A training company runs robotics courses in schools with a pool of its own robots, and its workshop does the repairs. It needs a four-wheel robot car chassis as the common base. Course leaders fit their own computer, sensors and a turning servo on top. The chassis drives, carries the load and supplies the power.

The robots work in classrooms, corridors and dry yards, at 5 to 35 °C, on hard floors, packed earth and short grass. They weave between desks, so they have to turn without room to manoeuvre. They are knocked about daily. A worn wheel or failed motor has to be swapped between lessons by someone with hand tools and no soldering iron. Charging must not need the chassis opened.

The maker is a small sheet-metal shop. It works in batches, builds no press dies for sheet parts and assembles by hand. Yearly volume is 2,000.

| Need | Target or limit |
|---|---|
| Payload, centred on top | 15 kg |
| Turn on the spot, full payload, for a few seconds | dry hard floor, friction up to 0.8 |
| Ramp, full payload, continuous | 1:12 |
| Speed, level floor, full payload, half-charged | at least 0.25 m/s |
| Running time, full payload, a tenth of it turning | at least 45 min |
| Recharge | within 4 h |
| Storage compartment, wheels on | 260 x 240 x 100 mm |
| Ground clearance, unloaded | at least 20 mm |
| Mass with battery | at most 1.6 kg |
| Wheel or motor swap | within 15 min |
| Servo to fit on top | standard 40 x 20 mm case, screws on 48 x 10 mm |
| Computers to fit on top | Arduino Uno and Mega, on their own screw holes |
| Supply to computer and servo | 5 V, 2 A |

# The design

**Turning sets the drive**

The hardest demand is turning on the spot with 15 kg. Steered front wheels can't do it at all. Four fixed wheels can, if the two sides run in opposite directions and the tyres skid sideways. That needs no linkage to bend, so I take it and pay in torque.

I allow 1.38 kg for the chassis, so 16.4 kg weighs 161 N, or 40 N a wheel. With wheelbase 146 mm and track 180 mm, the forward share of the friction is 73/√(73² + 90²) = 0.63. An 86 mm tyre then needs 0.8 × 40 × 0.63 × 0.043 = 0.87 N m. A square 180 x 180 layout would need 0.98 N m, so the track stays wider than the wheelbase.

One motor a side with a belt would have to give 1.74 N m, and a 25 mm gearbox bears 1.47. I use four 25 mm gearmotors, 99:1, 77 rpm at 12 V. I estimate 1.7 N m stalled at 3.5 A and 0.42 N m lasting; both need a bench test. Geared for twice the speed, the same motor would stall at 0.85 N m and the robot would not turn.

Four stalled motors would draw 14 A and overload their gearboxes. Each bridge is therefore limited to 2.1 A, which gives 1.7 × (2.13 − 0.15)/(3.5 − 0.15) = 1.0 N m. The turn must also overcome 5% rolling resistance, 0.09 N m, so it needs 0.96: too close on an estimate.

The 1:12 ramp, with 5% rolling resistance, takes 161 × (0.083 + 0.05)/4 × 0.043 = 0.23 N m a wheel, inside the lasting torque.

**What has to fit between two motors**

The motors lie across the body, back to back. Each is 53.8 mm long plus 3.6 mm of clipped solder tag. A 20 mm servo must hang between the front pair, so I leave 21.2 mm between the tags, which is 20.2 mm between the leads soldered to them. With two 2 mm side walls the body comes to 140 mm wide. Its half height is also a sum: 12.5 mm of gearbox, 1.5 mm of air and a 6 mm deck screw make 20 mm, so the body is 40 mm high.

Between the front and rear motors remains 146 − 25 = 121 mm. The battery lies there on the left and an 88 x 50 mm driver board on the right.

**A box the shop can fold**

One deep folded tub with a lid would have fewer pieces, but a bent corner would scrap most of the body, and the motors would have to be fitted down inside it. I split the box into two channel-shaped side rails, a floor plate, a deck and two identical end covers. The motors go into the open rails on the bench, and a damaged piece is replaced alone.

All six are 2 mm aluminium 5052-H32, anodised, about 430 g together. The same box in 2 mm steel would weigh three times that and take the chassis to 2.2 kg. In 1.5 mm sheet the countersink of a flush M3 head, 1.4 mm deep, would leave a knife edge.

The deck spans 110 mm between the rail flanges. Along its centre line the openings leave 76 mm of its 165 mm length. With 150 N as a line load there, 150 × 110/4 over 76 × 2²/6 gives about 81 MPa, against a yield near 190.

The deck, rails and covers are laser-cut, which suits many odd holes and needs no dies. Rail and cover screw holes are drilled after bending, so that they line up. The floor plate goes to the turret press, because it needs a raised bridge for the battery strap and two upright tabs at the pack's ends. The shop builds no dies, so it must confirm that standard tools form both. Twenty clinch nuts in the rails take the screws that close the box, which are one type, M3 x 6.

**Wheels on a 5 mm shaft**

A separate wheel bearing in the rail would have to line up with the gearbox's own bush, or the two would fight. I let the bush carry the wheel. The tyre's middle is 19.5 mm beyond it. Standing, the shaft sees 40 × 19.5 = 780 N mm, or 64 MPa. In a turn, 25 N of side force also acts 43 mm below the axle. Where the shaft's flat begins, 17.5 mm from the tyre's middle, the bending stress is then (40 × 17.5 + 25 × 43)/10.7 = 166 MPa. It reverses with each turn of the wheel, at a notch, so the shaft's steel and fatigue strength must be settled before release. The bush will wear, and then the motor is replaced.

A brass coupling is held on the shaft's flat by an M4 set screw. Its other end is the 12 mm hexagon common on model cars, and one M4 screw holds the wheel. At 8,000 wheels a year, moulds are justified: a chromed ABS rim and a natural rubber tyre with 180 spikes for earth and grass. A foam insert carries the load, so there is no air to lose.

**Power and leads**

Two lithium cells in series would give 7.4 V, 47 rpm and 0.21 m/s, too slow. Three 18650 cells give 11.1 V, 2.5 Ah and 10 A. Four bridges at their limit draw 8.5 A and the 5 V converter about 1 A, which just fits.

The pack's own board balances and protects the cells. A 10 A fuse guards the supply, and a resetting fuse in each motor line opens on a lasting stall. The main switch and a charging jack sit in the rear cover, where no load covers them.

Every motor has its own soldered leads and capacitor, tied to its can and ending in a latched plug, so a spare comes ready to plug in. No cable crosses a moving joint. The computer's lead drops through a triangular opening in the deck onto its socket, and is plugged in before the computer covers the opening.

**Putting it together and taking it apart**

The motors are screwed into the rails, and the rails to the floor plate. Board, motor plugs, pads, battery and strap follow from above. The end covers slide on with 0.3 mm of play, then the deck closes the box. Couplings and wheels come last.

A wheel comes off with one screw. For a motor, the wheel, coupling and deck come off and two screws are undone. The motor then moves 13 mm inward, and 7 mm toward mid-length, which brings the head of its cable tie out from under the cover. Its shaft still lies under the rail's flange, so it is drawn out with its inner end tilted up. For a rear motor the rear cover comes off first, because the main switch stands in this path.

**Against the brief**

- Payload 15 kg, centred: the deck holds it by calculation, the shafts aren't shown to; the foam and the gearbox bushes are to be tested.
- Turn on the spot: not shown, 0.96 N m needed and 1.0 available; to be tested, and geared lower if it falls short. Above a friction of about 0.84 it fails, which carpet or spikes in grass may reach; the buyer must say whether a lighter load will do there. Up to about 6 kg the turn stays within the lasting torque.
- Ramp: met on paper, 0.23 against 0.42 N m.
- Speed: met on paper. At 11.1 V and 0.09 N m a wheel turns at 67 rpm, 0.30 m/s against 0.25.
- Running time: 2.3 A driving and 9.2 A for a tenth of the time average 3.0 A, so 50 minutes against 45 with new, full cells; to be tested.
- Recharge: 2.5 Ah at 1 A takes 2.5 h plus the final taper; to be tested. The diode in the charge line stops the pack short of full; a circuit with almost no drop must replace it.
- Size: met, 232 x 216 x 86 mm in 260 x 240 x 100.
- Ground clearance: met, 22.7 mm under the end covers against 20.
- Mass: met on paper, about 1.4 kg with battery and board against 1.6; to be weighed.
- Swap times: to be tested. No soldering is needed.
- Servo: the deck's opening and holes fit it, but its case has only 0.1 mm a side between the motor leads, which must be led aside before release; to be tested.
- Both computers: the holes line up, and the Uno's fourth screw uses a slot. At 3 mm they leave an M3 screw almost no play and must be opened to 3.4 mm, and the rear screws must be short, because motor leads pass beside them; to be tested.
- 5 V at 2 A: to be tested.
- 5 to 35 °C: not shown; the motors' and board's heat at 35 °C must be worked out.

Some weak spots stay open. The single bush sets the life of each drive, so the seller must state its permitted load. The tyres run 2 mm from the rails, so grit can rub. They also stand 23 mm above the deck, so a load wider than the deck must be raised. Some motor leads pass 4 mm below the deck's face, and a long accessory screw could press on them; they need a guard, which isn't in the model yet. The box is full of holes and suits dry use only.

design.py (build123d, millimetres) builds the pieces and their assembly, and ends with product, the parts list, where each made piece names the folder of its shop programs. Its other words: bodies: what moves as one, the first standing still; joins: how the copies of a body hold; joints: a tree, each at 0 in the pose drawn; holds_by: the pair that keeps a setting, or hand, or load; flexible: thin and springy; rolls: how it runs on the floor; cables: drawn only; order: each copy with the way it comes from, and how far; show: about six seconds of the product at work; along: threaded on before the wire is fixed; in_place: wound, tied or threaded where it sits; carries: the load of its use; yearly: how many are made in a year; spec: the ratings, loads, sizes and flows of such a product; drives: what moves each axis; tools: tool points with their payload. Part 1 of 2:

FILE: design.py
"""Four-wheel skid-steer robot chassis: a folded aluminium box with four 25 mm gearmotors and spiked buggy wheels."""
import math

from build123d import *


# Body
BODY_L, BODY_W, BODY_H = 200, 140, 40
SHEET = 2
BEND_R = 2  # inside radius of all bends
WHEELBASE, TRACK = 146, 180
TYRE_D = 86  # over the spikes
AXLE_Z = TYRE_D / 2  # the axles lie at the body's mid height
FLOOR_Z, DECK_Z = AXLE_Z - BODY_H / 2, AXLE_Z + BODY_H / 2
PLATE_L, PLATE_W = 165, 139  # deck and floor plate; the end covers are as wide
PLATE_CORNER_R = 1
SEAM = 0.3  # between a plate and an end cover
PLATE_SCREW_X, SCREW_Y = 76.5, 62
COVER_SCREW_X = 86.5
PLATE_SCREWS = [(x, y) for x in (-PLATE_SCREW_X, 0, PLATE_SCREW_X) for y in (-SCREW_Y, SCREW_Y)]
COVER_SCREWS = [(x, y) for x in (-COVER_SCREW_X, COVER_SCREW_X) for y in (-SCREW_Y, SCREW_Y)]
M3, M3_PITCH, M3_CLEAR, M3_SINK = 3, 0.5, 3.4, 6.2
M4, M4_PITCH, M4_CLEAR = 4, 0.7, 4.5
CLINCH_HOLE, CLINCH_SHANK, CLINCH_D, CLINCH_H = 4.2, 0.9, 6.3, 1.5  # M3 self-clinching nut
SMALL_HOLE = 3  # for the user's fittings
HORN_BORE, HORN_CIRCLE = 8.2, 14  # standard servo horn; the bore also passes an M8 panel bush

# Deck
SLOT_W = 4
TRIANGLE_BACK, TRIANGLE_TIP, TRIANGLE_W, TRIANGLE_R = -31.5, -3, 45, 3
CROSS_SLOTS = [(-46.5, 54), (10.5, 70)]  # x, length
SIDE_SLOT_X, SIDE_SLOT_Y, SIDE_SLOT_L = -25, 43.5, 36
CORNER_Y, CORNER_SLOT_L, CORNER_SLOT_OFFSET = 52, 18, 12.5
REAR_HOLES = [(17.5, 8), (-17.5, 6)]  # y, diameter: ways for the buyer's leads, above the rear motors
FRONT_HOLE_Y = 20
UNO_HOLES = [(1.5, 17.5), (-13.7, -33.3), (-41.7, -33.3)]  # Arduino Uno; its fourth screw takes the rear slot
MEGA_HOLES = [(1.5, 33), (-46.8, 34.3), (1.5, -42), (-46.8, -48.3)]  # Arduino Mega; its holes are staggered at both ends
MODULE_X, MODULE_GRID = -21.5, (35.5, 55)
SERVO_X, SERVO_WINDOW, SERVO_GRID, SERVO_HOLE = 52, (42, 20.5), (48, 10), 4  # standard 40 x 20 servo, with play round its case
SERVO_SLIT = (54, 1.5)  # clears the ribs on the servo's lugs
SERVO_SLOT_Y, SERVO_SLOT_L = 21.5, 26
WINDOW_R = 0.5

# Side rail
RAIL_H = BODY_H - 2 * SHEET
RAIL_L, RAIL_FLANGE = 182, 15
TONGUE_L, TONGUE_H, TONGUE_BEVEL = 195, 26, 2.5  # the web runs on into the end covers
MOTOR_CLEAR = 7.5  # round the gearbox's boss

# End cover
COVER_DEPTH = (BODY_L - PLATE_L) / 2 - SEAM
COVER_BEVEL = 7.5
COVER_PLAY = 0.3  # to slide over the rails; it lies below them
COVER_H = BODY_H + COVER_PLAY
COVER_PITCH, COVER_HOLES = 15, 7
COVER_HORN_Y, COVER_SINGLE_Y = 42, 18.5

# 25 mm gearmotor
GEARBOX_D, GEARBOX_L, GEARBOX_SEAMS = 25, 23, (4.5, 18.5)
CAN_D, CAN_L = 24.4, 30.8
BOSS_D, BOSS_H = 7, 2.5
REAR_BOSS_D, REAR_BOSS_H = 6.4, 1.5
MOTOR_SCREW_PITCH, MOTOR_THREAD_L = 17, 6
SHAFT_D, SHAFT_FLAT, SHAFT_L, SHAFT_FLAT_L, SHAFT_INSIDE = 5, 4.5, 12.5, 8, 8
SHAFT_PLAY = 0.02  # on the diameter, in bush and coupling
TAG_PITCH, TAG_W, TAG_T, TAG_L = 18.1, 2.1, 0.3, 3.6  # the tags are clipped, which leaves a servo its room between the front motors
MOTOR_FACE_Y = BODY_W / 2 - SHEET
MOTOR_BACK = GEARBOX_L + CAN_L
MOTOR_VOLTS, MOTOR_RPM, GEAR_RATIO = 12, 77, 99
FREE_AMPS, STALL_AMPS = 0.15, 3.5
MOTOR_RATED, MOTOR_STALL = 0.42, 1.7  # N m; estimates, as the seller gives no torque
LIMIT_KOHMS = 30  # sets each bridge's current limit
LIMIT_AMPS = 64 / LIMIT_KOHMS
WHEEL_PEAK = round(MOTOR_STALL * (LIMIT_AMPS - FREE_AMPS) / (STALL_AMPS - FREE_AMPS), 1)  # at that limit; the gearbox bears 1.47 N m
CAPACITOR_D, CAPACITOR_T, CAPACITOR_LEAD, CAPACITOR_GAP = 5, 2, 0.5, 2.6

# Coupling
HEX_AF = 12  # 12 mm model-car wheel hexagon
COUPLING_L, COUPLING_NECK_D, COUPLING_NECK_L = 18, 11.5, 8
COUPLING_BORE_L, COUPLING_CHAMFER, MOUTH_CHAMFER = 9, 1.3, 0.3
PILOT_D, PILOT_TIP, DRILL_POINT = SHAFT_D - 0.2, 10.8, 118  # drilled before the bore is reamed
SET_SCREW_AT, SET_SCREW_L = 4, 4

# Rim: z runs outward along the axle from the wheel's middle; pairs are (radius, z)
RIM_D, RIM_W = 60, 35
RIM_R, RIM_FACE = RIM_D / 2, RIM_W / 2
SEAT_R, SEAT_FROM, SEAT_TO = 28, 11.5, 15.5  # bead grooves
BEAD_RIB_R, BEAD_RIB_W, GROOVE_DRAFT = 29.5, 1.5, 0.2
LIP = [(28.2, RIM_FACE), (28, 16.7), (27.2, 16.7), (27, 15.7), (26.3, 15.7), (26.2, 15)]
BARREL_END_R, BARREL_CHAMFER = 26.6, 0.8
SPOKE_FACE = [LIP[-1], (23.5, 11.8), (20.2, 10.3), (19.2, 10.5)]
DISH_FACE = [(17.8, 8.2), (12.8, 12), (12.2, 12), (6.5, 8)]
HUB_R, HUB_TOP, HUB_BORE_R, HUB_SEAT, HUB_DRAFT = 6.2, 14, 4.4, 10, 0.15
DISC_BACK = [(8.6, 7.2), (12.5, 9.8), (17.2, 6.2), (18.8, 6.2), (20.2, 8.2), (24.5, 10), (27, 12.6)]
SOCKET_R, SOCKET_DEPTH, SOCKET_ROOF, SOCKET_PLAY, SLEEVE_R = 8.4, 6.5, 6.3, 0.05, 4
SPOKES, SPOKE_W = 5, 7.5
WINDOW_IN_R, WINDOW_OUT_R, WINDOW_CORNER_R = 20, 27.6, 3
HUB_RIB_T, RIM_FILLET = 1.3, 0.8
DRAFT = 1
WHEEL_SCREW_L = 16

# Tyre
TYRE_W = 36
SPIKE_H, SPIKE_ROOT_D, SPIKE_TIP_D = 3, 3.2, 1.3
SPIKES, SPIKE_ROWS, SPIKE_ROW_ANGLE = 20, 9, 5.3
CROWN_R = TYRE_D / 2 - SPIKE_H
CROWN_BAND = 1.9  # half the width of the straight crown; beyond it the tread is spherical
SHOULDER_Z = 16.4
SIDEWALL = [(36.6, 17.3), (36, 17.9), (35.4, 17.7)]  # the ridge below the shoulder
SIDEWALL_WIDEST_R, SIDEWALL_FOOT_Z = 33.5, 17.2
CROWN_SEAM_W, CROWN_SEAM_H = 0.6, 0.25
TYRE_WALL = 2.2
LINER_Z, LINER = 14.2, [(33.6, 15.7), (31.3, 14.2), (30.5, SEAT_FROM + GROOVE_DRAFT)]

# The wheels: name, x, side (-1 is the right), angle of a spoke, angle of a crown spike
CORNERS = [("front right", WHEELBASE / 2, -1, 34, 86), ("rear right", -WHEELBASE / 2, -1, 61, 90),
           ("rear left", -WHEELBASE / 2, 1, -70, 90), ("front left", WHEELBASE / 2, 1, -100, 90)]

# Battery of three steel-cased 18650 cells, with its pads, strap and stops
BATTERY_L, BATTERY_W, BATTERY_H, BATTERY_R = 70, 56, 19, 1
BATTERY_X, BATTERY_Y = -7, 26.5
BATTERY_FLAT = BATTERY_W - BATTERY_H
PAD_L, PAD_T, BRIDGE_PAD_L = 18, 5, 29  # two pads, and a thin one on the bridge, keep the pack's sleeve off the metal
BATTERY_Z = FLOOR_Z + SHEET + PAD_T  # its top lies 14 below the deck's face, clear of an M3 x 12 through any hole
STRAP_W, STRAP_T = 16, 1.2
BRIDGE_L, BRIDGE_W, BRIDGE_H = 28, 50, 3.5  # raised from the floor plate; the strap passes under it
STOP_W, STOP_L, STOP_PAD_H, STOP_PAD_T = 24, 11, 8, 1.5  # a padded tab, lanced from the floor plate, at each end of the pack
STOP_TOP = SHEET / 2 + STOP_L
STOP_OFFSET = BATTERY_L / 2 + STOP_PAD_T + SHEET / 2
STOPS = [Location((BATTERY_X + end * STOP_OFFSET, BATTERY_Y), 90 - 90 * end) for end in (-1, 1)]  # x of each points away from the pack

# Main switch and charge socket, in two bores of the rear cover
M8, BUTTON_PITCH = 8, 0.75
BEZEL_D, BEZEL_H, SWITCH_THREAD_L, SWITCH_BLOCK_D, SWITCH_DEPTH = 10, 1.5, 10, 6.8, 17
BUTTON_D, BUTTON_RAISE, BUTTON_INSIDE, SWITCH_TRAVEL = 5.5, 2.5, 2.5, 1.5
JACK_FLANGE_D, JACK_FLANGE_H, JACK_THREAD_L, JACK_BLOCK_D, JACK_DEPTH = 10, 2, 8, 6.5, 9
JACK_MOUTH_D, JACK_MOUTH_L, JACK_PIN_D = 5.6, 10, 2  # takes a 5.5 x 2.1 barrel plug, centre plus
SWITCH_NUT, JACK_NUT = (10, 2), (13, 4)  # across flats, thickness
LUG, LUG_PITCH = (2, 0.4, 4), 4  # their solder lugs

# Driver board; places on it are measured from its middle
BOARD_L, BOARD_W, BOARD_T, BOARD_R = 88, 50, 1.6, 2
BOARD_X, BOARD_Y = -14, -29
BOARD_GRID, BOARD_HOLE = (80, 42), 3.2
SPACER_L, SPACER_AF = 8, 5.5
BOARD_Z = FLOOR_Z + SHEET + SPACER_L
BOARD_TOP = BOARD_Z + BOARD_T
BOARD_SCREWS = [(BOARD_X + i * BOARD_GRID[0] / 2, BOARD_Y + j * BOARD_GRID[1] / 2) for i in (-1, 1) for j in (-1, 1)]
MOTOR_SOCKET_PITCH, MOTOR_SOCKET_Y = 19, -19
VH_PITCH, VH_PIN, VH_HOLE = 3.96, 1.14, 1.7  # JST VH
VH_L, VH_FRONT, VH_BACK, VH_BASE_H, VH_PIN_H, VH_MATED_H = 7.9, 4.8, 2, 3.2, 10.9, 16.5
VH_WALL_T, VH_WALL_W, VH_WALL_H = 1.2, 5, 9.4
XT_PITCH, XT_PIN, XT_HOLE = 5, 1.6, 1.9  # AMASS XT30
XT_W, XT_H, XT_L, XT_REACH, XT_ENTRY, XT_GRIP, XT_WALL = 10, 5.2, 9, 13.1, 6, 8, 0.6
XT_PEG_X, XT_PEG_Y, XT_PEG_HOLE = 5.5, -10, 1
BATTERY_SOCKET = Location((BOARD_L / 2 - XT_REACH, 9.5), 90)  # at the front edge, with a finger's room on both sides of its plug
XH_PINS, XH_PIN, XH_HOLE = (2.5, 0, 4, 1), 0.64, 0.95  # JST XH, 4 poles; pitches, columns, rows
XH_BODY, XH_OFFSET, XH_MATED_H = (12.4, 5.75, 7), -0.5, 9.8
PANEL_SOCKET = Location((-39.5, 6), -90)
PHD_PINS, PHD_PIN, PHD_HOLE = (2, 2, 4, 2), 0.5, 0.75  # JST PHD, 8 poles
PHD_BODY = (9.9, 5, 6.5)
HOST_SOCKET = Location((-11.5, 20.5))  # under the triangular opening, through which the buyer's lead is plugged
SHROUD_WALL, SHROUD_FLOOR, SHROUD_KEY_W = 0.7, 2, 1.5
PIN_L = 3.2  # of all solder pins, from the board's top
CONTACT_GRIP = 0.04  # by which a plug and its socket spring each other

# Leads and their ties
MOTOR_WIRE_D, MOTOR_BEND_R, BATTERY_WIRE_D, BATTERY_BEND_R, PANEL_WIRE_D, PANEL_BEND_R = 1.6, 4.9, 2.3, 7, 1.3, 4
WIRE_GAP = 0.2
WIRE_Z = AXLE_Z + (CAN_D + MOTOR_WIRE_D) / 2 + WIRE_GAP  # just over the cans
LEAD_RISE = math.sqrt(((CAN_D + MOTOR_WIRE_D) / 2) ** 2 - (TAG_PITCH / 2) ** 2)  # above the axle, where a lead lies on the can
LEAD_TURN_Y, LEAD_JOG_Y = 38, -14
BATTERY_LEAD_X, BATTERY_LEAD_Y, BATTERY_LEAD_Z, BATTERY_DIP_Y = 46, 43, FLOOR_Z + 6, (-6, 20)
JACK_LEAD_X, JACK_LEAD_Y, LEAD_STRAIGHT, LEAD_CLIMB = -92, -7, 5, 10
TIE_W, TIE_T, TIE_HEAD, TIE_FROM_BACK = 2.5, 1, (3.6, 5, 4.7), 4.2

UP = (Align.CENTER, Align.CENTER, Align.MIN)
DOWN = (Align.CENTER, Align.CENTER, Align.MAX)


def horn_pattern():
    with BuildSketch() as pattern:
        Circle(HORN_BORE / 2)
        with PolarLocations(HORN_CIRCLE / 2, 4):
            Circle(SMALL_HOLE / 2)
    return pattern.sketch


def deck_blank():
    with BuildSketch() as blank:
        RectangleRounded(PLATE_L, PLATE_W, PLATE_CORNER_R)
        with BuildSketch(mode=Mode.SUBTRACT) as triangle:
            Polygon((TRIANGLE_BACK, -TRIANGLE_W / 2), (TRIANGLE_TIP, 0), (TRIANGLE_BACK, TRIANGLE_W / 2), align=None)
            fillet(triangle.vertices(), TRIANGLE_R)
        with BuildSketch(mode=Mode.SUBTRACT) as servo:
            with Locations((SERVO_X, 0)):
                RectangleRounded(*SERVO_WINDOW, WINDOW_R)
                SlotOverall(*SERVO_SLIT)
                with GridLocations(*SERVO_GRID, 2, 2):
                    Circle(SERVO_HOLE / 2)
                with GridLocations(0, 2 * SERVO_SLOT_Y, 1, 2):
                    SlotOverall(SERVO_SLOT_L, SLOT_W)
        for x, length in CROSS_SLOTS:
            with Locations((x, 0)):
                SlotOverall(length, SLOT_W, rotation=90, mode=Mode.SUBTRACT)
        with Locations((SIDE_SLOT_X, -SIDE_SLOT_Y), (SIDE_SLOT_X, SIDE_SLOT_Y)):
            SlotOverall(SIDE_SLOT_L, SLOT_W, mode=Mode.SUBTRACT)
        with GridLocations(2 * (PLATE_SCREW_X - CORNER_SLOT_OFFSET), 2 * CORNER_Y, 2, 2):
            SlotOverall(CORNER_SLOT_L, SMALL_HOLE, mode=Mode.SUBTRACT)
        with GridLocations(2 * PLATE_SCREW_X, 2 * (CORNER_Y - CORNER_SLOT_OFFSET), 2, 2):
            SlotOverall(CORNER_SLOT_L, SMALL_HOLE, rotation=90, mode=Mode.SUBTRACT)
        with GridLocations(2 * PLATE_SCREW_X, 2 * CORNER_Y, 2, 2):
            Circle(SMALL_HOLE / 2, mode=Mode.SUBTRACT)
        with Locations((MODULE_X, 0)), GridLocations(*MODULE_GRID, 2, 2):
            Circle(SMALL_HOLE / 2, mode=Mode.SUBTRACT)
        with Locations(*UNO_HOLES, *MEGA_HOLES, (PLATE_SCREW_X, -FRONT_HOLE_Y), (PLATE_SCREW_X, FRONT_HOLE_Y)):
            Circle(SMALL_HOLE / 2, mode=Mode.SUBTRACT)
        for y, d in REAR_HOLES:
            with Locations((-PLATE_SCREW_X, y)):
                Circle(d / 2, mode=Mode.SUBTRACT)
    return blank.sketch


def make_deck():
    with BuildPart() as deck:
        extrude(deck_blank(), amount=SHEET)
        with Locations(*[(x, y, SHEET) for x, y in PLATE_SCREWS]):
            CounterSinkHole(M3_CLEAR / 2, M3_SINK / 2, counter_sink_angle=90)
    return deck.part


def make_floor_plate():
    """Closes the box from below, with its screw holes, a bridge for the battery's strap and two stops for its ends"""
    ramp = SHEET * math.tan(math.radians(22.5))
    with BuildPart() as plate:
        Box(PLATE_L, PLATE_W, SHEET, align=UP)
        for level, length, mode in ((SHEET, BRIDGE_L + ramp, Mode.ADD), (0, BRIDGE_L - ramp, Mode.SUBTRACT)):
            with BuildSketch(Plane.XZ.offset(-BATTERY_Y)):
                with Locations((BATTERY_X, level)):
                    Trapezoid(length, BRIDGE_H, 45, align=(Align.CENTER, Align.MIN))
            extrude(amount=BRIDGE_W / 2, both=True, mode=mode)
        with Locations(*STOPS):
            Box(STOP_L, STOP_W, SHEET, align=(Align.MIN, Align.CENTER, Align.MIN), mode=Mode.SUBTRACT)
            Box(SHEET, STOP_W, STOP_TOP, align=UP)
        with Locations(*[Location((x, y, 0), (180, 0, 0)) for x, y in PLATE_SCREWS + BOARD_SCREWS]):
            CounterSinkHole(M3_CLEAR / 2, M3_SINK / 2, counter_sink_angle=90)
    return plate.part


def rail_holes():
    with BuildSketch() as holes:
        add(horn_pattern())
        with GridLocations(WHEELBASE, 0, 2, 1):  # face of a 25 mm gearmotor
            Circle(MOTOR_CLEAR / 2)
            with GridLocations(MOTOR_SCREW_PITCH, 0, 2, 1):
                Circle(M3_CLEAR / 2)
    return holes.sketch


def rail_tongues():
    with BuildSketch() as tongues:
        Rectangle(TONGUE_L, TONGUE_H)
        chamfer(tongues.vertices(), TONGUE_BEVEL)
    return tongues.sketch


RAIL_NUTS = [(x, y + BODY_W / 2) for x, y in PLATE_SCREWS + COVER_SCREWS if y < 0]


def make_side_rail():
    """A channel along x: the web's outer face lies on y = 0, and the flanges point to +y."""
    with BuildPart() as rail:
        with BuildSketch(Plane.YZ):
            RectangleRounded(3 * RAIL_FLANGE, RAIL_H, BEND_R + SHEET, align=(Align.MIN, Align.CENTER))
            with Locations((SHEET, 0)):
                RectangleRounded(3 * RAIL_FLANGE, RAIL_H - 2 * SHEET, BEND_R, align=(Align.MIN, Align.CENTER), mode=Mode.SUBTRACT)
            Rectangle(RAIL_FLANGE, RAIL_H, align=(Align.MIN, Align.CENTER), mode=Mode.INTERSECT)
        extrude(amount=RAIL_L / 2, both=True)
        extrude(Plane.XZ * rail_tongues(), amount=-SHEET)
        extrude(Plane.XZ * rail_holes(), amount=-SHEET, mode=Mode.SUBTRACT)
        with Locations(*RAIL_NUTS):
            Hole(CLINCH_HOLE / 2)
    return rail.part


STRIP_HOLE_X = COVER_SCREW_X - BODY_L / 2
STRIP_HOLES_Y = [(k - (COVER_HOLES - 1) / 2) * COVER_PITCH for k in range(COVER_HOLES)]
BEVEL_HOLES_Y = [-SCREW_Y, *STRIP_HOLES_Y, SCREW_Y]


def cover_face_holes():
    with BuildSketch() as holes:
        with GridLocations(COVER_HORN_Y, 0, 3, 1):
            add(horn_pattern())
        with GridLocations(2 * COVER_SINGLE_Y, 0, 2, 1):
            Circle(SMALL_HOLE / 2)
    return holes.sketch


def make_end_cover():
    """The outer face lies on x = 0; the lower half mirrors the upper"""
    with BuildPart() as cover:
        with BuildSketch(Plane.XZ):
            for inset, mode in ((0, Mode.ADD), (SHEET, Mode.SUBTRACT)):
                with BuildSketch(mode=mode) as outline:
                    with Locations((-inset, 0)):
                        Rectangle(COVER_DEPTH, COVER_H - 2 * inset, align=(Align.MAX, Align.CENTER))
                    chamfer(outline.vertices().group_by(Axis.X)[-1], COVER_BEVEL - inset * (1 - math.tan(math.radians(22.5))))
                    fillet(outline.vertices().sort_by(Axis.X)[2:], BEND_R + SHEET - inset)
        extrude(amount=PLATE_W / 2, both=True)
        extrude(Plane.YZ * cover_face_holes(), amount=-SHEET, mode=Mode.SUBTRACT)
        with Locations(*[(STRIP_HOLE_X, y) for y in STRIP_HOLES_Y]):
            Hole(SMALL_HOLE / 2)
        for side in (1, -1):
            with Locations(*[Location((-COVER_BEVEL / 2, y, side * (COVER_H - COVER_BEVEL) / 2), (0, 90 - 45 * side, 0)) for y in BEVEL_HOLES_Y]):
                Hole(SMALL_HOLE / 2, depth=SHEET)
            with Locations(*[Location((STRIP_HOLE_X, y, side * COVER_H / 2), (90 - 90 * side, 0, 0)) for y in (-SCREW_Y, SCREW_Y)]):
                CounterSinkHole(M3_CLEAR / 2, M3_SINK / 2, depth=SHEET, counter_sink_angle=90)
    return cover.part


def make_coupling():
    """The neck's end lies on z = 0, the hexagon points to +z, and the set screw comes from +x."""
    corner = HEX_AF / 2 / math.cos(math.radians(30))
    with BuildPart() as coupling:
        with BuildSketch(Plane.XZ):
            Polygon((0, 0), (COUPLING_NECK_D / 2 - MOUTH_CHAMFER, 0), (COUPLING_NECK_D / 2, MOUTH_CHAMFER), (COUPLING_NECK_D / 2, COUPLING_NECK_L),
                    (corner + 1, COUPLING_NECK_L), (corner + 1, COUPLING_L - COUPLING_CHAMFER - 1), (corner - COUPLING_CHAMFER, COUPLING_L), (0, COUPLING_L), align=None)
        revolve(axis=Axis.Z)
        with BuildSketch():
            RegularPolygon(corner, 6)
        extrude(amount=COUPLING_L, mode=Mode.INTERSECT)
        with Locations(Location((0, 0, 0), (180, 0, 0))):  # reamed for the 5 mm D shaft
            CounterSinkHole(SHAFT_D / 2, SHAFT_D / 2 + MOUTH_CHAMFER, depth=COUPLING_BORE_L, counter_sink_angle=90)
        with BuildSketch(Plane.XZ):
            Polygon((0, 0), (PILOT_D / 2, 0), (PILOT_D / 2, PILOT_TIP - PILOT_D / 2 / math.tan(math.radians(DRILL_POINT / 2))), (0, PILOT_TIP), align=None)
        revolve(axis=Axis.Z, mode=Mode.SUBTRACT)
        with Locations((0, 0, COUPLING_L)):
            CounterSinkHole(M4 / 2, M4 / 2 + MOUTH_CHAMFER, depth=COUPLING_L - COUPLING_BORE_L, counter_sink_angle=90)
        with Locations(Location((0, 0, SET_SCREW_AT), (0, 90, 0))):
            Cylinder(M4 / 2, COUPLING_NECK_D, align=UP, mode=Mode.SUBTRACT)
    return coupling.part


HUB_FACE = [(HUB_R, HUB_TOP), (HUB_BORE_R + HUB_DRAFT, HUB_TOP), (HUB_BORE_R, HUB_SEAT), (M4_CLEAR / 2, HUB_SEAT)]
BEAD_GROOVE = [(RIM_R, SEAT_TO + GROOVE_DRAFT), (SEAT_R, SEAT_TO), (SEAT_R, SEAT_FROM + GROOVE_DRAFT), (BEAD_RIB_R, SEAT_FROM)]
BEAD_RIB_BACK = [(BEAD_RIB_R, SEAT_FROM - BEAD_RIB_W + GROOVE_DRAFT), (SEAT_R, SEAT_FROM - BEAD_RIB_W)]


def mirrored(points):
    return [(r, -z) for r, z in reversed(points)]


def rim_windows():
    with BuildSketch() as windows:
        Circle(WINDOW_OUT_R)
        Circle(WINDOW_IN_R, mode=Mode.SUBTRACT)
        with PolarLocations(RIM_R / 2 + SPOKE_W, SPOKES):
            Rectangle(RIM_R, SPOKE_W, mode=Mode.SUBTRACT)
        fillet(windows.vertices(), WINDOW_CORNER_R)
    return windows.sketch


def make_rim():
    with BuildPart() as ribs:
        with BuildSketch(Plane.XY.offset(DISH_FACE[-1][1] - 1)):
            with PolarLocations(HUB_R + 3, SPOKES):
                Rectangle(10, HUB_RIB_T)
        extrude(amount=HUB_TOP - DISH_FACE[-1][1] + 1, taper=DRAFT)
        with BuildSketch(Plane.XZ):
            Polygon((HUB_R - 0.5, DISH_FACE[-1][1] - 0.5), (DISH_FACE[2][0] + 0.3, DISH_FACE[2][1] - 0.3), (HUB_R - 0.5, HUB_TOP - 0.3), align=None)
        revolve(axis=Axis.Z, mode=Mode.INTERSECT)
    with BuildPart() as rim:
        with BuildSketch(Plane.XZ) as disc:  # spokes, dish and hub
            Polygon((DISC_BACK[-1][0], SPOKE_FACE[0][1]), *SPOKE_FACE, *DISH_FACE, *HUB_FACE, (M4_CLEAR / 2 + HUB_DRAFT, 0), (SLEEVE_R, 0), (SLEEVE_R + HUB_DRAFT, SOCKET_ROOF),
                    (DISC_BACK[0][0], SOCKET_ROOF), *DISC_BACK, align=None)
            hollows = [*SPOKE_FACE[1:3], DISH_FACE[0], DISH_FACE[-1], *DISC_BACK[:2], *DISC_BACK[4:6]]
            fillet([disc.vertices().sort_by_distance(point)[0] for point in hollows], RIM_FILLET)
        revolve(axis=Axis.Z)
        extrude(Plane.XY.offset(SPOKE_FACE[0][1]) * rim_windows(), amount=-HUB_SEAT, taper=-DRAFT, mode=Mode.SUBTRACT)
        with BuildSketch(Plane.XZ):  # barrel, with its lip and two bead grooves
            outside = [(RIM_R, RIM_FACE), *BEAD_GROOVE, *BEAD_RIB_BACK]
            Polygon(*outside, *mirrored(outside), (BARREL_END_R + BARREL_CHAMFER, -RIM_FACE), (BARREL_END_R, BARREL_CHAMFER - RIM_FACE), *reversed(LIP), align=None)
        revolve(axis=Axis.Z)
        add(ribs.part)
        with BuildPart() as socket:  # takes the 12 mm wheel hexagon
            with Locations((0, 0, -SOCKET_DEPTH)):
                Cone(SOCKET_R, DISC_BACK[0][0], SOCKET_DEPTH + SOCKET_ROOF, align=UP)
            with BuildSketch(Plane.XY.offset(SOCKET_ROOF)):
                RegularPolygon((HEX_AF + SOCKET_PLAY) / 2, 6, major_radius=False)
            extrude(amount=-SOCKET_DEPTH - SOCKET_ROOF, taper=-DRAFT / 2, mode=Mode.SUBTRACT)
            chamfer(socket.faces().sort_by(Axis.Z)[0].inner_wires()[0].edges(), 0.4)
    return rim.part


def tread_point(z, depth=0):
    """The (radius, z) of the tread's curve, or of the curve that lies depth below it."""
    return (math.sqrt((CROWN_R - depth) ** 2 - (z - CROWN_BAND) ** 2), z)


def tread_curve(shoulder_z, depth=0):
    half = [tread_point(z, depth) for z in (shoulder_z, shoulder_z / 2, CROWN_BAND)]
    with BuildLine() as curve:
        ThreePointArc(*half)
        Line(half[-1], mirrored(half)[0])
        ThreePointArc(*mirrored(half))
    return curve.line


def liner_curve():
    """The inside of the tyre's wall, from one bead to the other."""
    wall = [tread_point(LINER_Z, TYRE_WALL), *LINER]
    with BuildLine() as liner:
        ThreePointArc(*wall[:3])
        Line(*wall[2:])
        mirror(about=Plane.XZ)
        add(tread_curve(LINER_Z, TYRE_WALL))
    return liner.line


def spike_tips():
    """Staggered rows, each spike square to the tread."""
    places = []
    for row in range(-(SPIKE_ROWS // 2), SPIKE_ROWS // 2 + 1):
        side = (row > 0) - (row < 0)
        lean = (row - side / 2) * SPIKE_ROW_ANGLE
        places += [Location((0, 0, side * CROWN_BAND), (k + row % 2 / 2 + 0.25) * 360 / SPIKES) * Rot(0, 90 - lean, 0) * Pos(0, 0, TYRE_D / 2) for k in range(SPIKES)]
    return places


def make_tyre():
    with BuildPart() as tyre:
        with BuildSketch(Plane.XZ):
            with BuildLine():
                Polyline(tread_point(SHOULDER_Z), *SIDEWALL)
                ThreePointArc(SIDEWALL[-1], (SIDEWALL_WIDEST_R, TYRE_W / 2), (RIM_R, SIDEWALL_FOOT_Z))
                Polyline((RIM_R, SIDEWALL_FOOT_Z), *BEAD_GROOVE, LINER[-1])
                mirror(about=Plane.XZ)
                add([tread_curve(SHOULDER_Z), liner_curve()])
            make_face()
            with Locations((CROWN_R, 0)):
                Rectangle(2 * CROWN_SEAM_H, CROWN_SEAM_W)
        revolve(axis=Axis.Z)
        sunk = 1.1  # each cone starts inside the tread
        with Locations(*spike_tips()):
            Cone((SPIKE_TIP_D + (SPIKE_ROOT_D - SPIKE_TIP_D) * sunk) / 2, SPIKE_TIP_D / 2, SPIKE_H * sunk, align=DOWN)
    return tyre.part


def make_foam_insert():
    """Fills the tyre and carries its load"""
    with BuildPart() as foam:
        with BuildSketch(Plane.XZ):
            with BuildLine():
                add(liner_curve())
                foot = [LINER[-1], BEAD_GROOVE[-1], *BEAD_RIB_BACK]
                Polyline(*foot, *mirrored(foot))
            make_face()
        revolve(axis=Axis.Z)
    return foam.part


def make_gearmotor():
    """The gearbox's face lies on z = 0, the shaft points to +z, and the plus tag lies at +x."""
    with BuildPart() as motor:
        Cylinder(GEARBOX_D / 2, GEARBOX_L, align=DOWN)
        with Locations((0, 0, -GEARBOX_L)):
            Cylinder(CAN_D / 2, CAN_L, align=DOWN)
        chamfer(motor.faces().sort_by(Axis.Z)[-1].edges(), 0.3)
        fillet(motor.faces().sort_by(Axis.Z)[0].edges(), 0.5)
        with BuildSketch(Plane.XZ):  # joints of end plates and housing
            with Locations(*[(GEARBOX_D / 2, -z) for z in GEARBOX_SEAMS]):
                Rectangle(0.4, 0.3)
        revolve(axis=Axis.Z, mode=Mode.SUBTRACT)
        Cylinder(BOSS_D / 2, BOSS_H, align=UP)  # holds the sintered bush
        with Locations((0, 0, -SHAFT_INSIDE)):
            Cylinder((SHAFT_D + SHAFT_PLAY) / 2, SHAFT_INSIDE + BOSS_H, align=UP, mode=Mode.SUBTRACT)
        with GridLocations(MOTOR_SCREW_PITCH, 0, 2, 1):
            Cylinder(M3 / 2, MOTOR_THREAD_L, align=DOWN, mode=Mode.SUBTRACT)
        with GridLocations(0, MOTOR_SCREW_PITCH, 1, 2):  # the sunk heads of the screws that close the gearbox
            Cylinder(2.4, 2, align=DOWN, mode=Mode.SUBTRACT)
            with Locations((0, 0, -2)):
                Cylinder(2, 1.6, align=UP)
            for size in ((2.4, 0.5), (0.5, 2.4)):
                Box(*size, 1.4, align=DOWN, mode=Mode.SUBTRACT)
        with Locations((0, 0, -MOTOR_BACK)):
            Cylinder(REAR_BOSS_D / 2, REAR_BOSS_H, align=DOWN)
            with GridLocations(TAG_PITCH, 0, 2, 1):
                Box(TAG_W, TAG_T, TAG_L, align=DOWN)
    return motor.part


def make_gearmotor_shaft():
    with BuildPart() as shaft:
        with Locations((0, 0, -SHAFT_INSIDE)):
            Cylinder((SHAFT_D - SHAFT_PLAY) / 2, SHAFT_INSIDE + SHAFT_L, align=UP)
        chamfer(shaft.faces().sort_by(Axis.Z)[-1].edges(), MOUTH_CHAMFER)
        with Locations((SHAFT_FLAT, 0, SHAFT_L)):
            Box(SHAFT_D, SHAFT_D, SHAFT_FLAT_L, align=DOWN, mode=Mode.SUBTRACT)
    return shaft.part


def make_capacitor():
    """A ceramic disc whose straight leads reach from tag to tag, along x."""
    with BuildPart() as capacitor:
        Cylinder(CAPACITOR_D / 2, CAPACITOR_T)
        fillet(capacitor.edges().filter_by(GeomType.CIRCLE), 0.8)
        Cylinder(CAPACITOR_LEAD / 2, TAG_PITCH + TAG_W, rotation=(0, 90, 0))
    return capacitor.part


def make_cable_tie():
    """Drawn tight round a motor's can, along z, and round the two leads on its +y side."""
    with BuildPart() as tie:
        with BuildSketch():
            for grown, mode in ((TIE_T, Mode.ADD), (0, Mode.SUBTRACT)):
                can, lead = CAN_D / 2 + grown, MOTOR_WIRE_D / 2 + grown
                spread = math.degrees(math.acos((can - lead) / ((CAN_D + MOTOR_WIRE_D) / 2)))
                with BuildSketch(mode=mode):
                    Circle(can)
                    for x in (-TAG_PITCH / 2, TAG_PITCH / 2):
                        centre = Vector(x, LEAD_RISE)
                        left, right = (centre.normalized().rotate(Axis.Z, turn) for turn in (spread, -spread))
                        Polygon((0, 0), right * can, centre + right * lead, centre + left * lead, left * can, align=None)
                        with Locations(centre):
                            Circle(lead)
        extrude(amount=TIE_W / 2, both=True)
        with Locations((CAN_D / 2 + TIE_T / 2, 0, 0)):
            Box(*TIE_HEAD, align=(Align.MIN, Align.MAX, Align.CENTER))
    return tie.part


def make_battery():
    """Three cells side by side along x in a shrunk sleeve, with the protection board at the +x end."""
    with BuildPart() as battery:
        with BuildSketch(Plane.YZ):
            SlotOverall(BATTERY_W, BATTERY_H, align=(Align.CENTER, Align.MIN))
        extrude(amount=BATTERY_L / 2, both=True)
        fillet(battery.faces().filter_by(Axis.X).edges(), BATTERY_R)
    return battery.part


def make_pad():
    with BuildPart() as pad:
        with BuildSketch():
            RectangleRounded(PAD_L, BATTERY_FLAT, BATTERY_R)
        extrude(amount=PAD_T)
    return pad.part


def make_bridge_pad():
    with BuildPart() as pad:
        Box(BRIDGE_PAD_L, BATTERY_FLAT, PAD_T - BRIDGE_H, align=UP)
    return pad.part


def make_stop_pad():
    with BuildPart() as pad:
        Box(STOP_PAD_T, STOP_W, STOP_PAD_H, align=(Align.MAX, Align.CENTER, Align.MAX))
    return pad.part


def make_battery_strap():
    """Drawn tight round the battery and the floor plate's bridge, whose underside lies on z = 0."""
    cell_r = BATTERY_H / 2
    cell, edge = Vector(BATTERY_FLAT / 2, SHEET + PAD_T - BRIDGE_H + cell_r), Vector(BRIDGE_W / 2, 0)
    touch = cell + (edge - cell).normalized().rotate(Axis.Z, math.degrees(math.acos(cell_r / (edge - cell).length))) * cell_r
    with BuildSketch() as bundle:
        with BuildLine():
            Polyline((0, 0), edge, touch)
            RadiusArc(touch, (cell.X, cell.Y + cell_r), -cell_r)
            Line((cell.X, cell.Y + cell_r), (0, cell.Y + cell_r))
            mirror(about=Plane.YZ)
        make_face()
    with BuildPart() as strap:
        with BuildSketch(Plane.YZ):
            offset(bundle.sketch, STRAP_T)
            add(bundle.sketch, mode=Mode.SUBTRACT)
        extrude(amount=STRAP_W / 2, both=True)
        with Locations((0, 0, cell.Y + cell_r + STRAP_T)):  # the closed lap
            Box(STRAP_W, BATTERY_FLAT, STRAP_T, align=UP)
    return strap.part


# The motor sockets stand in a row, in the order of CORNERS, the right side's outermost; their locking walls face the board's middle
MOTOR_SOCKETS = [Location((math.copysign(MOTOR_SOCKET_PITCH * (1 - side / 2), x), MOTOR_SOCKET_Y)) for _, x, side, *_ in CORNERS]


def make_driver_board():
    with BuildPart() as board:
        with BuildSketch():
            RectangleRounded(BOARD_L, BOARD_W, BOARD_R)
            with GridLocations(*BOARD_GRID, 2, 2):
                Circle(BOARD_HOLE / 2, mode=Mode.SUBTRACT)
            with Locations(*MOTOR_SOCKETS), GridLocations(VH_PITCH, 0, 2, 1):
                Circle(VH_HOLE / 2, mode=Mode.SUBTRACT)
            with Locations(BATTERY_SOCKET):
                with GridLocations(XT_PITCH, 0, 2, 1):
                    Circle(XT_HOLE / 2, mode=Mode.SUBTRACT)
                with Locations((-XT_PEG_X, XT_PEG_Y), (XT_PEG_X, XT_PEG_Y)):
                    Circle(XT_PEG_HOLE / 2, mode=Mode.SUBTRACT)
            for place, pins, hole in ((PANEL_SOCKET, XH_PINS, XH_HOLE), (HOST_SOCKET, PHD_PINS, PHD_HOLE)):
                with Locations(place), GridLocations(*pins):
                    Circle(hole / 2, mode=Mode.SUBTRACT)
        extrude(amount=BOARD_T)
    return board.part


def make_motor_socket():
    with BuildPart() as socket:
        with Locations((0, (VH_BACK - VH_FRONT) / 2, 0)):
            Box(VH_L, VH_FRONT + VH_BACK, VH_BASE_H, align=UP)
        with Locations((0, VH_BACK + VH_WALL_T / 2, 0)):  # the locking wall keys the plug
            Box(VH_WALL_W, VH_WALL_T, VH_WALL_H, align=UP)
        with Locations((0, 0, -PIN_L)), GridLocations(VH_PITCH, 0, 2, 1):
            Box(VH_PIN, VH_PIN, VH_PIN_H + PIN_L, align=UP)
    return socket.part


def make_motor_plug():
    with BuildPart() as plug:
        with Locations((0, (VH_BACK - VH_FRONT) / 2, VH_BASE_H)):
            Box(VH_L, VH_FRONT + VH_BACK, VH_MATED_H - VH_BASE_H, align=UP)
        chamfer(plug.edges().filter_by(Axis.Z), 0.4)
        with BuildSketch(Plane.YZ):  # the latch, over the socket's wall
            inner, outer = VH_BACK + VH_WALL_T, VH_BACK + VH_WALL_T + 1
            Polygon((VH_BACK, VH_WALL_H + 1), (inner, VH_WALL_H + 1), (inner, VH_WALL_H - 3), (outer, VH_WALL_H - 3), (outer, VH_MATED_H - 1),
                    (inner, VH_MATED_H - 1), (inner, VH_WALL_H + 2.5), (VH_BACK, VH_WALL_H + 2.5), align=None)
        extrude(amount=VH_WALL_W / 2, both=True)
        with GridLocations(VH_PITCH, 0, 2, 1):
            Box(VH_PIN, VH_PIN - CONTACT_GRIP, VH_PIN_H + 0.5, align=UP, mode=Mode.SUBTRACT)
    return plug.part


def xt_section(inset):
    """The XT30's keyed section: two corners are cut."""
    with BuildSketch() as section:
        Rectangle(XT_W - 2 * inset, XT_H - 2 * inset)
        chamfer(section.vertices().group_by(Axis.X)[0], 1.2)
    return section.sketch


XT_MOUTH = Plane(origin=(0, -XT_REACH, XT_H / 2), x_dir=(1, 0, 0), z_dir=(0, -1, 0))


def make_battery_socket():
    """Its solder pins stand on the x axis, and its mouth faces -y."""
    with BuildPart() as socket:
        with Locations((0, XT_L / 2 - XT_REACH, 0)):
            Box(XT_W, XT_L, XT_H, align=UP)
        extrude(XT_MOUTH * xt_section(XT_WALL), amount=-XT_ENTRY, mode=Mode.SUBTRACT)
        with GridLocations(XT_PITCH, 0, 2, 1):
            with Locations((0, XT_PIN / 2 + 0.2, XT_H / 2)):
                Box(XT_PIN + 0.4, XT_REACH - XT_L + XT_PIN, XT_PIN, align=(Align.CENTER, Align.MAX, Align.CENTER))
            with Locations((0, 0, -PIN_L)):
                Cylinder(XT_PIN / 2, PIN_L + XT_H / 2, align=UP)
        with Locations((-XT_PEG_X, XT_PEG_Y), (XT_PEG_X, XT_PEG_Y)):
            Box(2 * XT_PEG_X - XT_W, 2, XT_H / 2, align=UP)
            Cylinder(XT_PEG_HOLE / 2 - 0.1, PIN_L, align=DOWN)
    return socket.part


def make_battery_plug():
    with BuildPart() as plug:
        extrude(XT_MOUTH * xt_section(XT_WALL - CONTACT_GRIP / 2), amount=-XT_ENTRY)
        extrude(XT_MOUTH * xt_section(0), amount=XT_GRIP)
    return plug.part


def shrouded_socket(body, shift, pins, pin):
    """A board socket whose wall has a slot that keys the plug."""
    length, width, height = body
    with BuildPart() as socket:
        with Locations((0, shift, 0)):
            Box(*body, align=UP)
            with Locations((0, 0, SHROUD_FLOOR)):
                Box(length - 2 * SHROUD_WALL, width - 2 * SHROUD_WALL, height, align=UP, mode=Mode.SUBTRACT)
                Box(SHROUD_KEY_W, width, height, align=(Align.CENTER, Align.MIN, Align.MIN), mode=Mode.SUBTRACT)
        with Locations((0, 0, -PIN_L)), GridLocations(*pins):
            Box(pin, pin, PIN_L + height - 1, align=UP)
    return socket.part


def make_host_socket():
    return shrouded_socket(PHD_BODY, 0, PHD_PINS, PHD_PIN)


def make_panel_socket():
    return shrouded_socket(XH_BODY, XH_OFFSET, XH_PINS, XH_PIN)


def make_panel_plug():
    length, width, height = XH_BODY
    play = 0.1
    with BuildPart() as plug:
        with Locations((0, XH_OFFSET, SHROUD_FLOOR)):
            Box(length - 2 * SHROUD_WALL - play, width - 2 * SHROUD_WALL - play, XH_MATED_H - SHROUD_FLOOR, align=UP)
            Box(SHROUD_KEY_W - play, width / 2, XH_MATED_H - SHROUD_FLOOR, align=(Align.CENTER, Align.MIN, Align.MIN))
        with GridLocations(*XH_PINS):
            Box(XH_PIN, XH_PIN - CONTACT_GRIP, height, align=UP, mode=Mode.SUBTRACT)
    return plug.part


def make_main_switch():
    """Its bezel seats on the panel at z = 0, and its lugs lie side by side along y."""
    with BuildPart() as switch:
        Cylinder(BEZEL_D / 2, BEZEL_H, align=UP)
        chamfer(switch.faces().sort_by(Axis.Z)[-1].edges(), 0.6)
        Cylinder(M8 / 2, SWITCH_THREAD_L, align=DOWN)
        Cylinder(SWITCH_BLOCK_D / 2, SWITCH_DEPTH, align=DOWN)
        with Locations((0, 0, BEZEL_H)):
            Cylinder(BUTTON_D / 2 + 0.1, BUTTON_INSIDE + SWITCH_TRAVEL + 0.1, align=DOWN, mode=Mode.SUBTRACT)
        with Locations((0, 0, -SWITCH_DEPTH)), GridLocations(0, LUG_PITCH, 1, 2):
            Box(*LUG, align=DOWN)
    return switch.part


def make_switch_button():
    with BuildPart() as button:
        with Locations((0, 0, BEZEL_H - BUTTON_INSIDE)):
            Cylinder(BUTTON_D / 2, BUTTON_INSIDE + BUTTON_RAISE, align=UP)
        fillet(button.faces().sort_by(Axis.Z)[-1].edges(), 0.4)
    return button.part


def make_charge_jack():
    """Its flange seats on the panel at z = 0, and its lugs lie side by side along y."""
    with BuildPart() as jack:
        Cylinder(JACK_FLANGE_D / 2, JACK_FLANGE_H, align=UP)
        Cylinder(M8 / 2, JACK_THREAD_L, align=DOWN)
        Cylinder(JACK_BLOCK_D / 2, JACK_DEPTH, align=DOWN)
        with Locations((0, 0, JACK_FLANGE_H - JACK_MOUTH_L)):
            Cylinder(JACK_MOUTH_D / 2, JACK_MOUTH_L, align=UP, mode=Mode.SUBTRACT)
            Cylinder(JACK_PIN_D / 2, JACK_MOUTH_L - 2, align=UP)
        with Locations((0, 0, -JACK_DEPTH)), GridLocations(0, LUG_PITCH, 1, 2):
            Box(*LUG, align=DOWN)
    return jack.part


def panel_nut(across_flats, thickness):
    with BuildPart() as nut:
        Cylinder(0.59 * across_flats, thickness, align=UP)
        chamfer(nut.edges().filter_by(GeomType.CIRCLE), 0.06 * across_flats)
        with BuildSketch():
            RegularPolygon(across_flats / 2, 6, major_radius=False)
        extrude(amount=thickness, mode=Mode.INTERSECT)
        Hole(M8 / 2)
    return nut.part


def make_switch_nut():
    return panel_nut(*SWITCH_NUT)


def make_jack_nut():
    """ISO 4035 M8 x 1."""
    return panel_nut(*JACK_NUT)


def make_spacer():
    with BuildPart() as spacer:
        Cylinder(0.59 * SPACER_AF, SPACER_L, align=UP)
        chamfer(spacer.edges().filter_by(GeomType.CIRCLE), 0.08 * SPACER_AF)
        with BuildSketch():
            RegularPolygon(SPACER_AF / 2, 6, major_radius=False, rotation=30)
        extrude(amount=SPACER_L, mode=Mode.INTERSECT)
        Hole(M3 / 2)
    return spacer.part


def make_clinch_nut():
    """Its body stands on the sheet, z = 0, and its shank is pressed into it."""
    with BuildPart() as nut:
        Cylinder(CLINCH_D / 2, CLINCH_H, align=UP)
        Cylinder(CLINCH_HOLE / 2, CLINCH_SHANK, align=DOWN)
        Hole(M3 / 2)
    return nut.part


def cross_recess(top, span, depth):
    with BuildPart() as recess:
        with Locations((0, 0, top)):
            for size in ((span, span / 4), (span / 4, span)):
                Box(*size, depth, align=DOWN)
            Cone(span / 6, span / 2, depth, align=DOWN, mode=Mode.INTERSECT)
    return recess.part


BODY_SCREW_L, BODY_SCREW_HEAD = 6, 6


def make_body_screw():
    """JIS B 1111 M3 x 6; the head's top lies on z = 0."""
    rim = (M3_SINK - BODY_SCREW_HEAD) / 2
    with BuildPart() as screw:
        with BuildSketch(Plane.XZ):
            Polygon((0, 0), (0, -BODY_SCREW_L), (M3 / 2 - 0.3, -BODY_SCREW_L), (M3 / 2, 0.3 - BODY_SCREW_L), (M3 / 2, (M3 - M3_SINK) / 2),
                    (BODY_SCREW_HEAD / 2, -rim), (BODY_SCREW_HEAD / 2, 0), align=None)
        revolve(axis=Axis.Z)
        add(cross_recess(0, 3.2, 1.6), mode=Mode.SUBTRACT)
    return screw.part


def make_wheel_screw():
    """ISO 7045 M4 x 16."""
    with BuildPart() as screw:
        with BuildSketch(Plane.XZ):
            with BuildLine():
                Polyline((0, 3.1), (0, -WHEEL_SCREW_L), (M4 / 2 - 0.45, -WHEEL_SCREW_L), (M4 / 2, 0.45 - WHEEL_SCREW_L), (M4 / 2, 0), (4, 0), (4, 1.4))
                RadiusArc((4, 1.4), (2, 3.1), -3)
                Line((2, 3.1), (0, 3.1))
            make_face()
        revolve(axis=Axis.Z)
        add(cross_recess(3.1, 4.4, 2.3), mode=Mode.SUBTRACT)
    return screw.part


BUTTON_SCREW_L = 5


def make_button_screw():
    """ISO 7380 M3 x 5."""
    with BuildPart() as screw:
        with BuildSketch(Plane.XZ):
            with BuildLine():
                Polyline((1.25, 1.65), (0, 1.65), (0, -BUTTON_SCREW_L), (M3 / 2 - 0.3, -BUTTON_SCREW_L), (M3 / 2, 0.3 - BUTTON_SCREW_L), (M3 / 2, 0), (2.85, 0), (2.85, 0.25))
                RadiusArc((2.85, 0.25), (1.25, 1.65), -3)
            make_face()
        revolve(axis=Axis.Z)
        with BuildSketch(Plane.XY.offset(1.65)):
            RegularPolygon(1, 6, major_radius=False)
        extrude(amount=-1.1, mode=Mode.SUBTRACT)
    return screw.part


def make_set_screw():
    """ISO 4026 M4 x 4."""
    with BuildPart() as screw:
        Cylinder(M4 / 2, SET_SCREW_L, align=DOWN)
        chamfer(screw.faces().sort_by(Axis.Z)[0].edges(), 0.48)
        with BuildSketch():
            RegularPolygon(1, 6, major_radius=False)
        extrude(amount=-1.6, mode=Mode.SUBTRACT)
    return screw.part

# Places of the rails
RAILS = [Location((0, side * BODY_W / 2, AXLE_Z), (0, 0, 90 + 90 * side)) for side in (-1, 1)]
# Places: z of each points outward along its axle
MOTORS = [Location((x, side * MOTOR_FACE_Y, AXLE_Z), (-90 * side, 0, 0)) for _, x, side, *_ in CORNERS]
AXLES = [motor * Pos(0, 0, TRACK / 2 - MOTOR_FACE_Y) for motor in MOTORS]
WHEELS = [axle * Rot(0, 0, corner[3]) for axle, corner in zip(AXLES, CORNERS)]
TYRES = [axle * Rot(0, 0, corner[4] - 90 / SPIKES) for axle, corner in zip(AXLES, CORNERS)]
MOTOR_TURNS = [Rot(0, 0, 0 if x > 0 else 180) for _, x, *_ in CORNERS]  # each plus tag faces the nearer end cover
ON_BOARD = Pos(BOARD_X, BOARD_Y, BOARD_TOP)
FROM_BELOW = Rot(180, 0, 0)
# Places on the rear cover's face: z of each points out of the box
SWITCH = Location((-BODY_L / 2, 0, DECK_Z - COVER_H / 2), (0, -90, 0))
JACK = Pos(0, -COVER_HORN_Y) * SWITCH * Rot(0, 0, 90)
BEHIND_PANEL = Location((0, 0, -SHEET), (180, 0, 0))

if __name__ == "__main__":
    rail, cover, rim, tyre, foam, coupling = make_side_rail(), make_end_cover(), make_rim(), make_tyre(), make_foam_insert(), make_coupling()
    gearmotor, shaft, capacitor, socket, plug = make_gearmotor(), make_gearmotor_shaft(), make_capacitor(), make_motor_socket(), make_motor_plug()
    body_screw, wheel_screw, button_screw, set_screw, spacer = make_body_screw(), make_wheel_screw(), make_button_screw(), make_set_screw(), make_spacer()
    clinch_nut, tie, pad, stop_pad = make_clinch_nut(), make_cable_tie(), make_pad(), make_stop_pad()
    assembly = Compound(children=[
        Location((0, 0, FLOOR_Z)) * make_floor_plate(),  # Floor plate-1
        Location((0, 0, DECK_Z - SHEET)) * make_deck(),  # Deck-1
        *[place * rail for place in RAILS],  # Side rail
        *[place * Location((x, y, level * (RAIL_H / 2 - SHEET)), (90 + 90 * level, 0, 0)) * clinch_nut for place in RAILS for level in (-1, 1) for x, y in RAIL_NUTS],  # Clinch nut
        Location((BODY_L / 2, 0, DECK_Z - COVER_H / 2)) * cover,  # End cover-1
        Location((-BODY_L / 2, 0, DECK_Z - COVER_H / 2), (0, 0, 180)) * cover,  # End cover-2
        *[Pos(x, y, FLOOR_Z) * FROM_BELOW * body_screw for x, y in BOARD_SCREWS + PLATE_SCREWS],  # Body screw, locking patch
        # The end covers' lower screws draw the play shut; the covers stand as they were bent
        *[Pos(x, y, DECK_Z - COVER_H) * FROM_BELOW * body_screw for x, y in COVER_SCREWS],  # Body screw, locking patch
        *[Pos(x, y, DECK_Z) * body_screw for x, y in COVER_SCREWS + PLATE_SCREWS],  # Body screw, locking patch
        *[place * turn * gearmotor for place, turn in zip(MOTORS, MOTOR_TURNS)],  # Gearmotor
        *[place * Pos(0, 0, MOTOR_FACE_Y - TRACK / 2) * shaft for place in WHEELS],  # Gearmotor shaft
        *[place * Pos(i * MOTOR_SCREW_PITCH / 2, 0, SHEET) * button_screw for place in MOTORS for i in (-1, 1)],  # Motor screw, thread lock
        *[place * Pos(0, corner[2] * (TAG_T + CAPACITOR_LEAD) / 2, -MOTOR_BACK - CAPACITOR_GAP) * capacitor for place, corner in zip(MOTORS, CORNERS)],  # Suppression capacitor
        *[Location((x, side * (MOTOR_FACE_Y - MOTOR_BACK + TIE_FROM_BACK), AXLE_Z), (90, 0 if x > 0 else 180, 0)) * tie for _, x, side, *_ in CORNERS],  # Cable tie
        *[place * Pos(0, 0, -COUPLING_L) * coupling for place in WHEELS],  # Coupling
        *[place * Location((SHAFT_FLAT - SHAFT_D / 2 + SET_SCREW_L, 0, SET_SCREW_AT - COUPLING_L), (0, 90, 0)) * set_screw for place in WHEELS],  # Set screw, thread lock
        *[place * rim for place in WHEELS],  # Rim
        *[place * foam for place in WHEELS],  # Foam insert
        *[place * tyre for place in TYRES],  # Tyre
        *[place * Pos(0, 0, HUB_SEAT) * wheel_screw for place in WHEELS],  # Wheel screw, locking patch
        *[Pos(x, y, FLOOR_Z + SHEET) * spacer for x, y in BOARD_SCREWS],  # Spacer
        Location((BOARD_X, BOARD_Y, BOARD_Z)) * make_driver_board(),  # Driver board-1
        *[Pos(x, y, BOARD_TOP) * button_screw for x, y in BOARD_SCREWS],  # Board screw, locking patch
        *[ON_BOARD * place * socket for place in MOTOR_SOCKETS],  # Motor socket
        *[ON_BOARD * place * plug for place in MOTOR_SOCKETS],  # Motor plug
        ON_BOARD * BATTERY_SOCKET * make_battery_socket(),  # Battery socket-1
        ON_BOARD * BATTERY_SOCKET * make_battery_plug(),  # Battery plug-1
        ON_BOARD * HOST_SOCKET * make_host_socket(),  # Host socket-1
        ON_BOARD * PANEL_SOCKET * make_panel_socket(),  # Panel socket-1
        ON_BOARD * PANEL_SOCKET * make_panel_plug(),  # Panel plug-1
        SWITCH * make_main_switch(),  # Main switch-1
        SWITCH * make_switch_button(),  # Switch button-1
        SWITCH * BEHIND_PANEL * make_switch_nut(),  # Switch nut-1
        JACK * make_charge_jack(),  # Charge jack-1
        JACK * BEHIND_PANEL * make_jack_nut(),  # Jack nut-1
        *[place * Pos(-SHEET / 2, 0, FLOOR_Z + STOP_TOP) * stop_pad for place in STOPS],  # Stop pad
        *[Pos(BATTERY_X + i * (BATTERY_L - PAD_L) / 2, BATTERY_Y, FLOOR_Z + SHEET) * pad for i in (-1, 1)],  # Anti-slip pad
        Location((BATTERY_X, BATTERY_Y, FLOOR_Z + SHEET + BRIDGE_H)) * make_bridge_pad(),  # Bridge pad-1
        Location((BATTERY_X, BATTERY_Y, BATTERY_Z)) * make_battery(),  # Battery-1
        Location((BATTERY_X, BATTERY_Y, FLOOR_Z + BRIDGE_H)) * make_battery_strap(),  # Battery strap-1
    ])


def copies(piece, first, last):
    return [f"{piece}-{n}" for n in range(first, last + 1)]


def thread(d, pitch, start, end, male=False):
    return {"male": male, "d": d, "pitch": pitch, "from": list(start), "to": list(end)}


def wire(d, colour, corners, bend):
    """A lead on the body that runs straight from corner to corner, with a bend of that radius at each."""
    points = [Vector(p) for p in corners]
    ways = [(b - a).normalized() for a, b in zip(points, points[1:])]
    through = [(points[0], ways[0])]
    for point, before, after in zip(points[1:], ways, ways[1:]):
        back = bend * math.tan(math.radians(before.get_angle(after)) / 2)
        through += [(point - before * back, before), (point + after * back, after)]
    through.append((points[-1], ways[-1]))
    return {"d": d, "finish": f"{colour} plastic", "through": [["body", [round(v, 2) for v in p], [round(v, 3) for v in way]] for p, way in through]}


def motor_leads():
    """From each tag up onto the can, under its tie, and along under the deck to the plug, clear of the triangular opening and the servo's place."""
    leads = []
    for socket, (_, x, side, *_) in zip(MOTOR_SOCKETS, CORNERS):
        top, end = (ON_BOARD * socket).position + Vector(0, 0, VH_MATED_H), math.copysign(1, x)
        tag_y, turn_y, on_can = side * (MOTOR_FACE_Y - MOTOR_BACK - TAG_L + TAG_T), side * LEAD_TURN_Y, AXLE_Z + LEAD_RISE
        for far, colour in ((-1, "black"), (1, "red")):
            pin_x, tag_x, z = top.X + far * VH_PITCH / 2, x + end * far * TAG_PITCH / 2, WIRE_Z + (far > 0) * (MOTOR_WIRE_D + WIRE_GAP)
            way = [(tag_x, tag_y, AXLE_Z + TAG_T / 2), (tag_x, tag_y, on_can), (tag_x, turn_y, on_can)]
            if far > 0:  # over the can's crest
                way += [(tag_x - end * (z - on_can), turn_y, z)]
            if side > 0:  # across the battery, then in to the inner socket
                lane = pin_x + end * MOTOR_SOCKET_PITCH
                way += [(lane, turn_y, z), (lane, LEAD_JOG_Y, z), (pin_x, LEAD_JOG_Y - MOTOR_SOCKET_PITCH, z)]
            else:
                way += [(pin_x, turn_y, z)]
            leads.append(wire(MOTOR_WIRE_D, colour, [*way, (pin_x, top.Y, z), (pin_x, top.Y, top.Z)], MOTOR_BEND_R))
    return leads


def battery_leads():
    """From the plug under the servo's place to the pack's front end, in a loop that gives the slack to pull the plug."""
    x, y, z = (ON_BOARD * BATTERY_SOCKET * Pos(0, -XT_REACH - XT_GRIP, XT_H / 2)).position
    pack_x, pack_z, leads = BATTERY_X + BATTERY_L / 2, BATTERY_Z + BATTERY_H / 2, []
    for outer, colour in enumerate(("red", "black")):
        apart = outer * (BATTERY_WIRE_D + WIRE_GAP)
        pin_y, loop_x, pack_y = y + (0.5 - outer) * XT_PITCH, BATTERY_LEAD_X + apart, BATTERY_LEAD_Y + apart
        dip = [(loop_x, dip_y, BATTERY_LEAD_Z) for dip_y in BATTERY_DIP_Y]
        leads.append(wire(BATTERY_WIRE_D, colour, [(x, pin_y, z), (loop_x, pin_y, z), *dip, (loop_x, pack_y, pack_z), (pack_x, pack_y, pack_z)], BATTERY_BEND_R))
    return leads


def panel_leads():
    """From the lugs of the charge jack and the main switch, between the rear motors and one above the other, to the four poles of their plug."""
    pitch, _, poles, _ = XH_PINS
    leads = []
    for pole, colour in enumerate(("red", "black", "white", "black")):
        top = (ON_BOARD * PANEL_SOCKET * Pos((pole - (poles - 1) / 2) * pitch, 0, XH_MATED_H)).position
        z, lug = top.Z + PANEL_BEND_R + WIRE_GAP + pole * (PANEL_WIRE_D + WIRE_GAP), (pole % 2 - 0.5) * LUG_PITCH
        if pole < 2:  # sideways off the lug, past the motor's can
            x, y, lug_z = JACK.position + Vector(JACK_DEPTH + LUG[2] / 2, LUG[0] / 2, lug)
            way = [(x, y, lug_z), (x, y + LEAD_STRAIGHT, lug_z), (JACK_LEAD_X, y + LEAD_STRAIGHT + LEAD_CLIMB, z), (JACK_LEAD_X, JACK_LEAD_Y, z), (top.X, JACK_LEAD_Y, z)]
        else:
            x, y, lug_z = SWITCH.position + Vector(SWITCH_DEPTH + LUG[2], lug, 0)
            way = [(x, y, lug_z), (x + LEAD_STRAIGHT, y, lug_z), (x + LEAD_STRAIGHT + LEAD_CLIMB, y, z), (top.X, y, z)]
        leads.append(wire(PANEL_WIRE_D, colour, [*way, (top.X, top.Y, z), top], PANEL_BEND_R))
    return leads


GEARMOTOR = f"gear motor 25 mm, {GEAR_RATIO}:1 metal spur gearbox, {SHAFT_D} mm D shaft, {MOTOR_VOLTS} V, {MOTOR_RPM} rpm, {MOTOR_RATED} N m, {STALL_AMPS} A stalled"
BATTERY = "lithium-ion battery pack, 3 x 18650 in series, 11.1 V 2.5 Ah, 10 A, with its own protection and balancing board and thermistor, one port for load and charge"
PUSH_SWITCH = "panel push button switch 8 mm, latching, raised, 24 V 1 A"
ALUMINIUM = {"material": "aluminium 5052-H32", "finish": "matt silver anodised aluminium"}
NUMBERED = list(enumerate(CORNERS, 1))
SIDES = {-1: (1, 2), 1: (3, 4)}

product = {
    "name": "Four-wheel skid-steer robot chassis",
    "yearly": 2000,
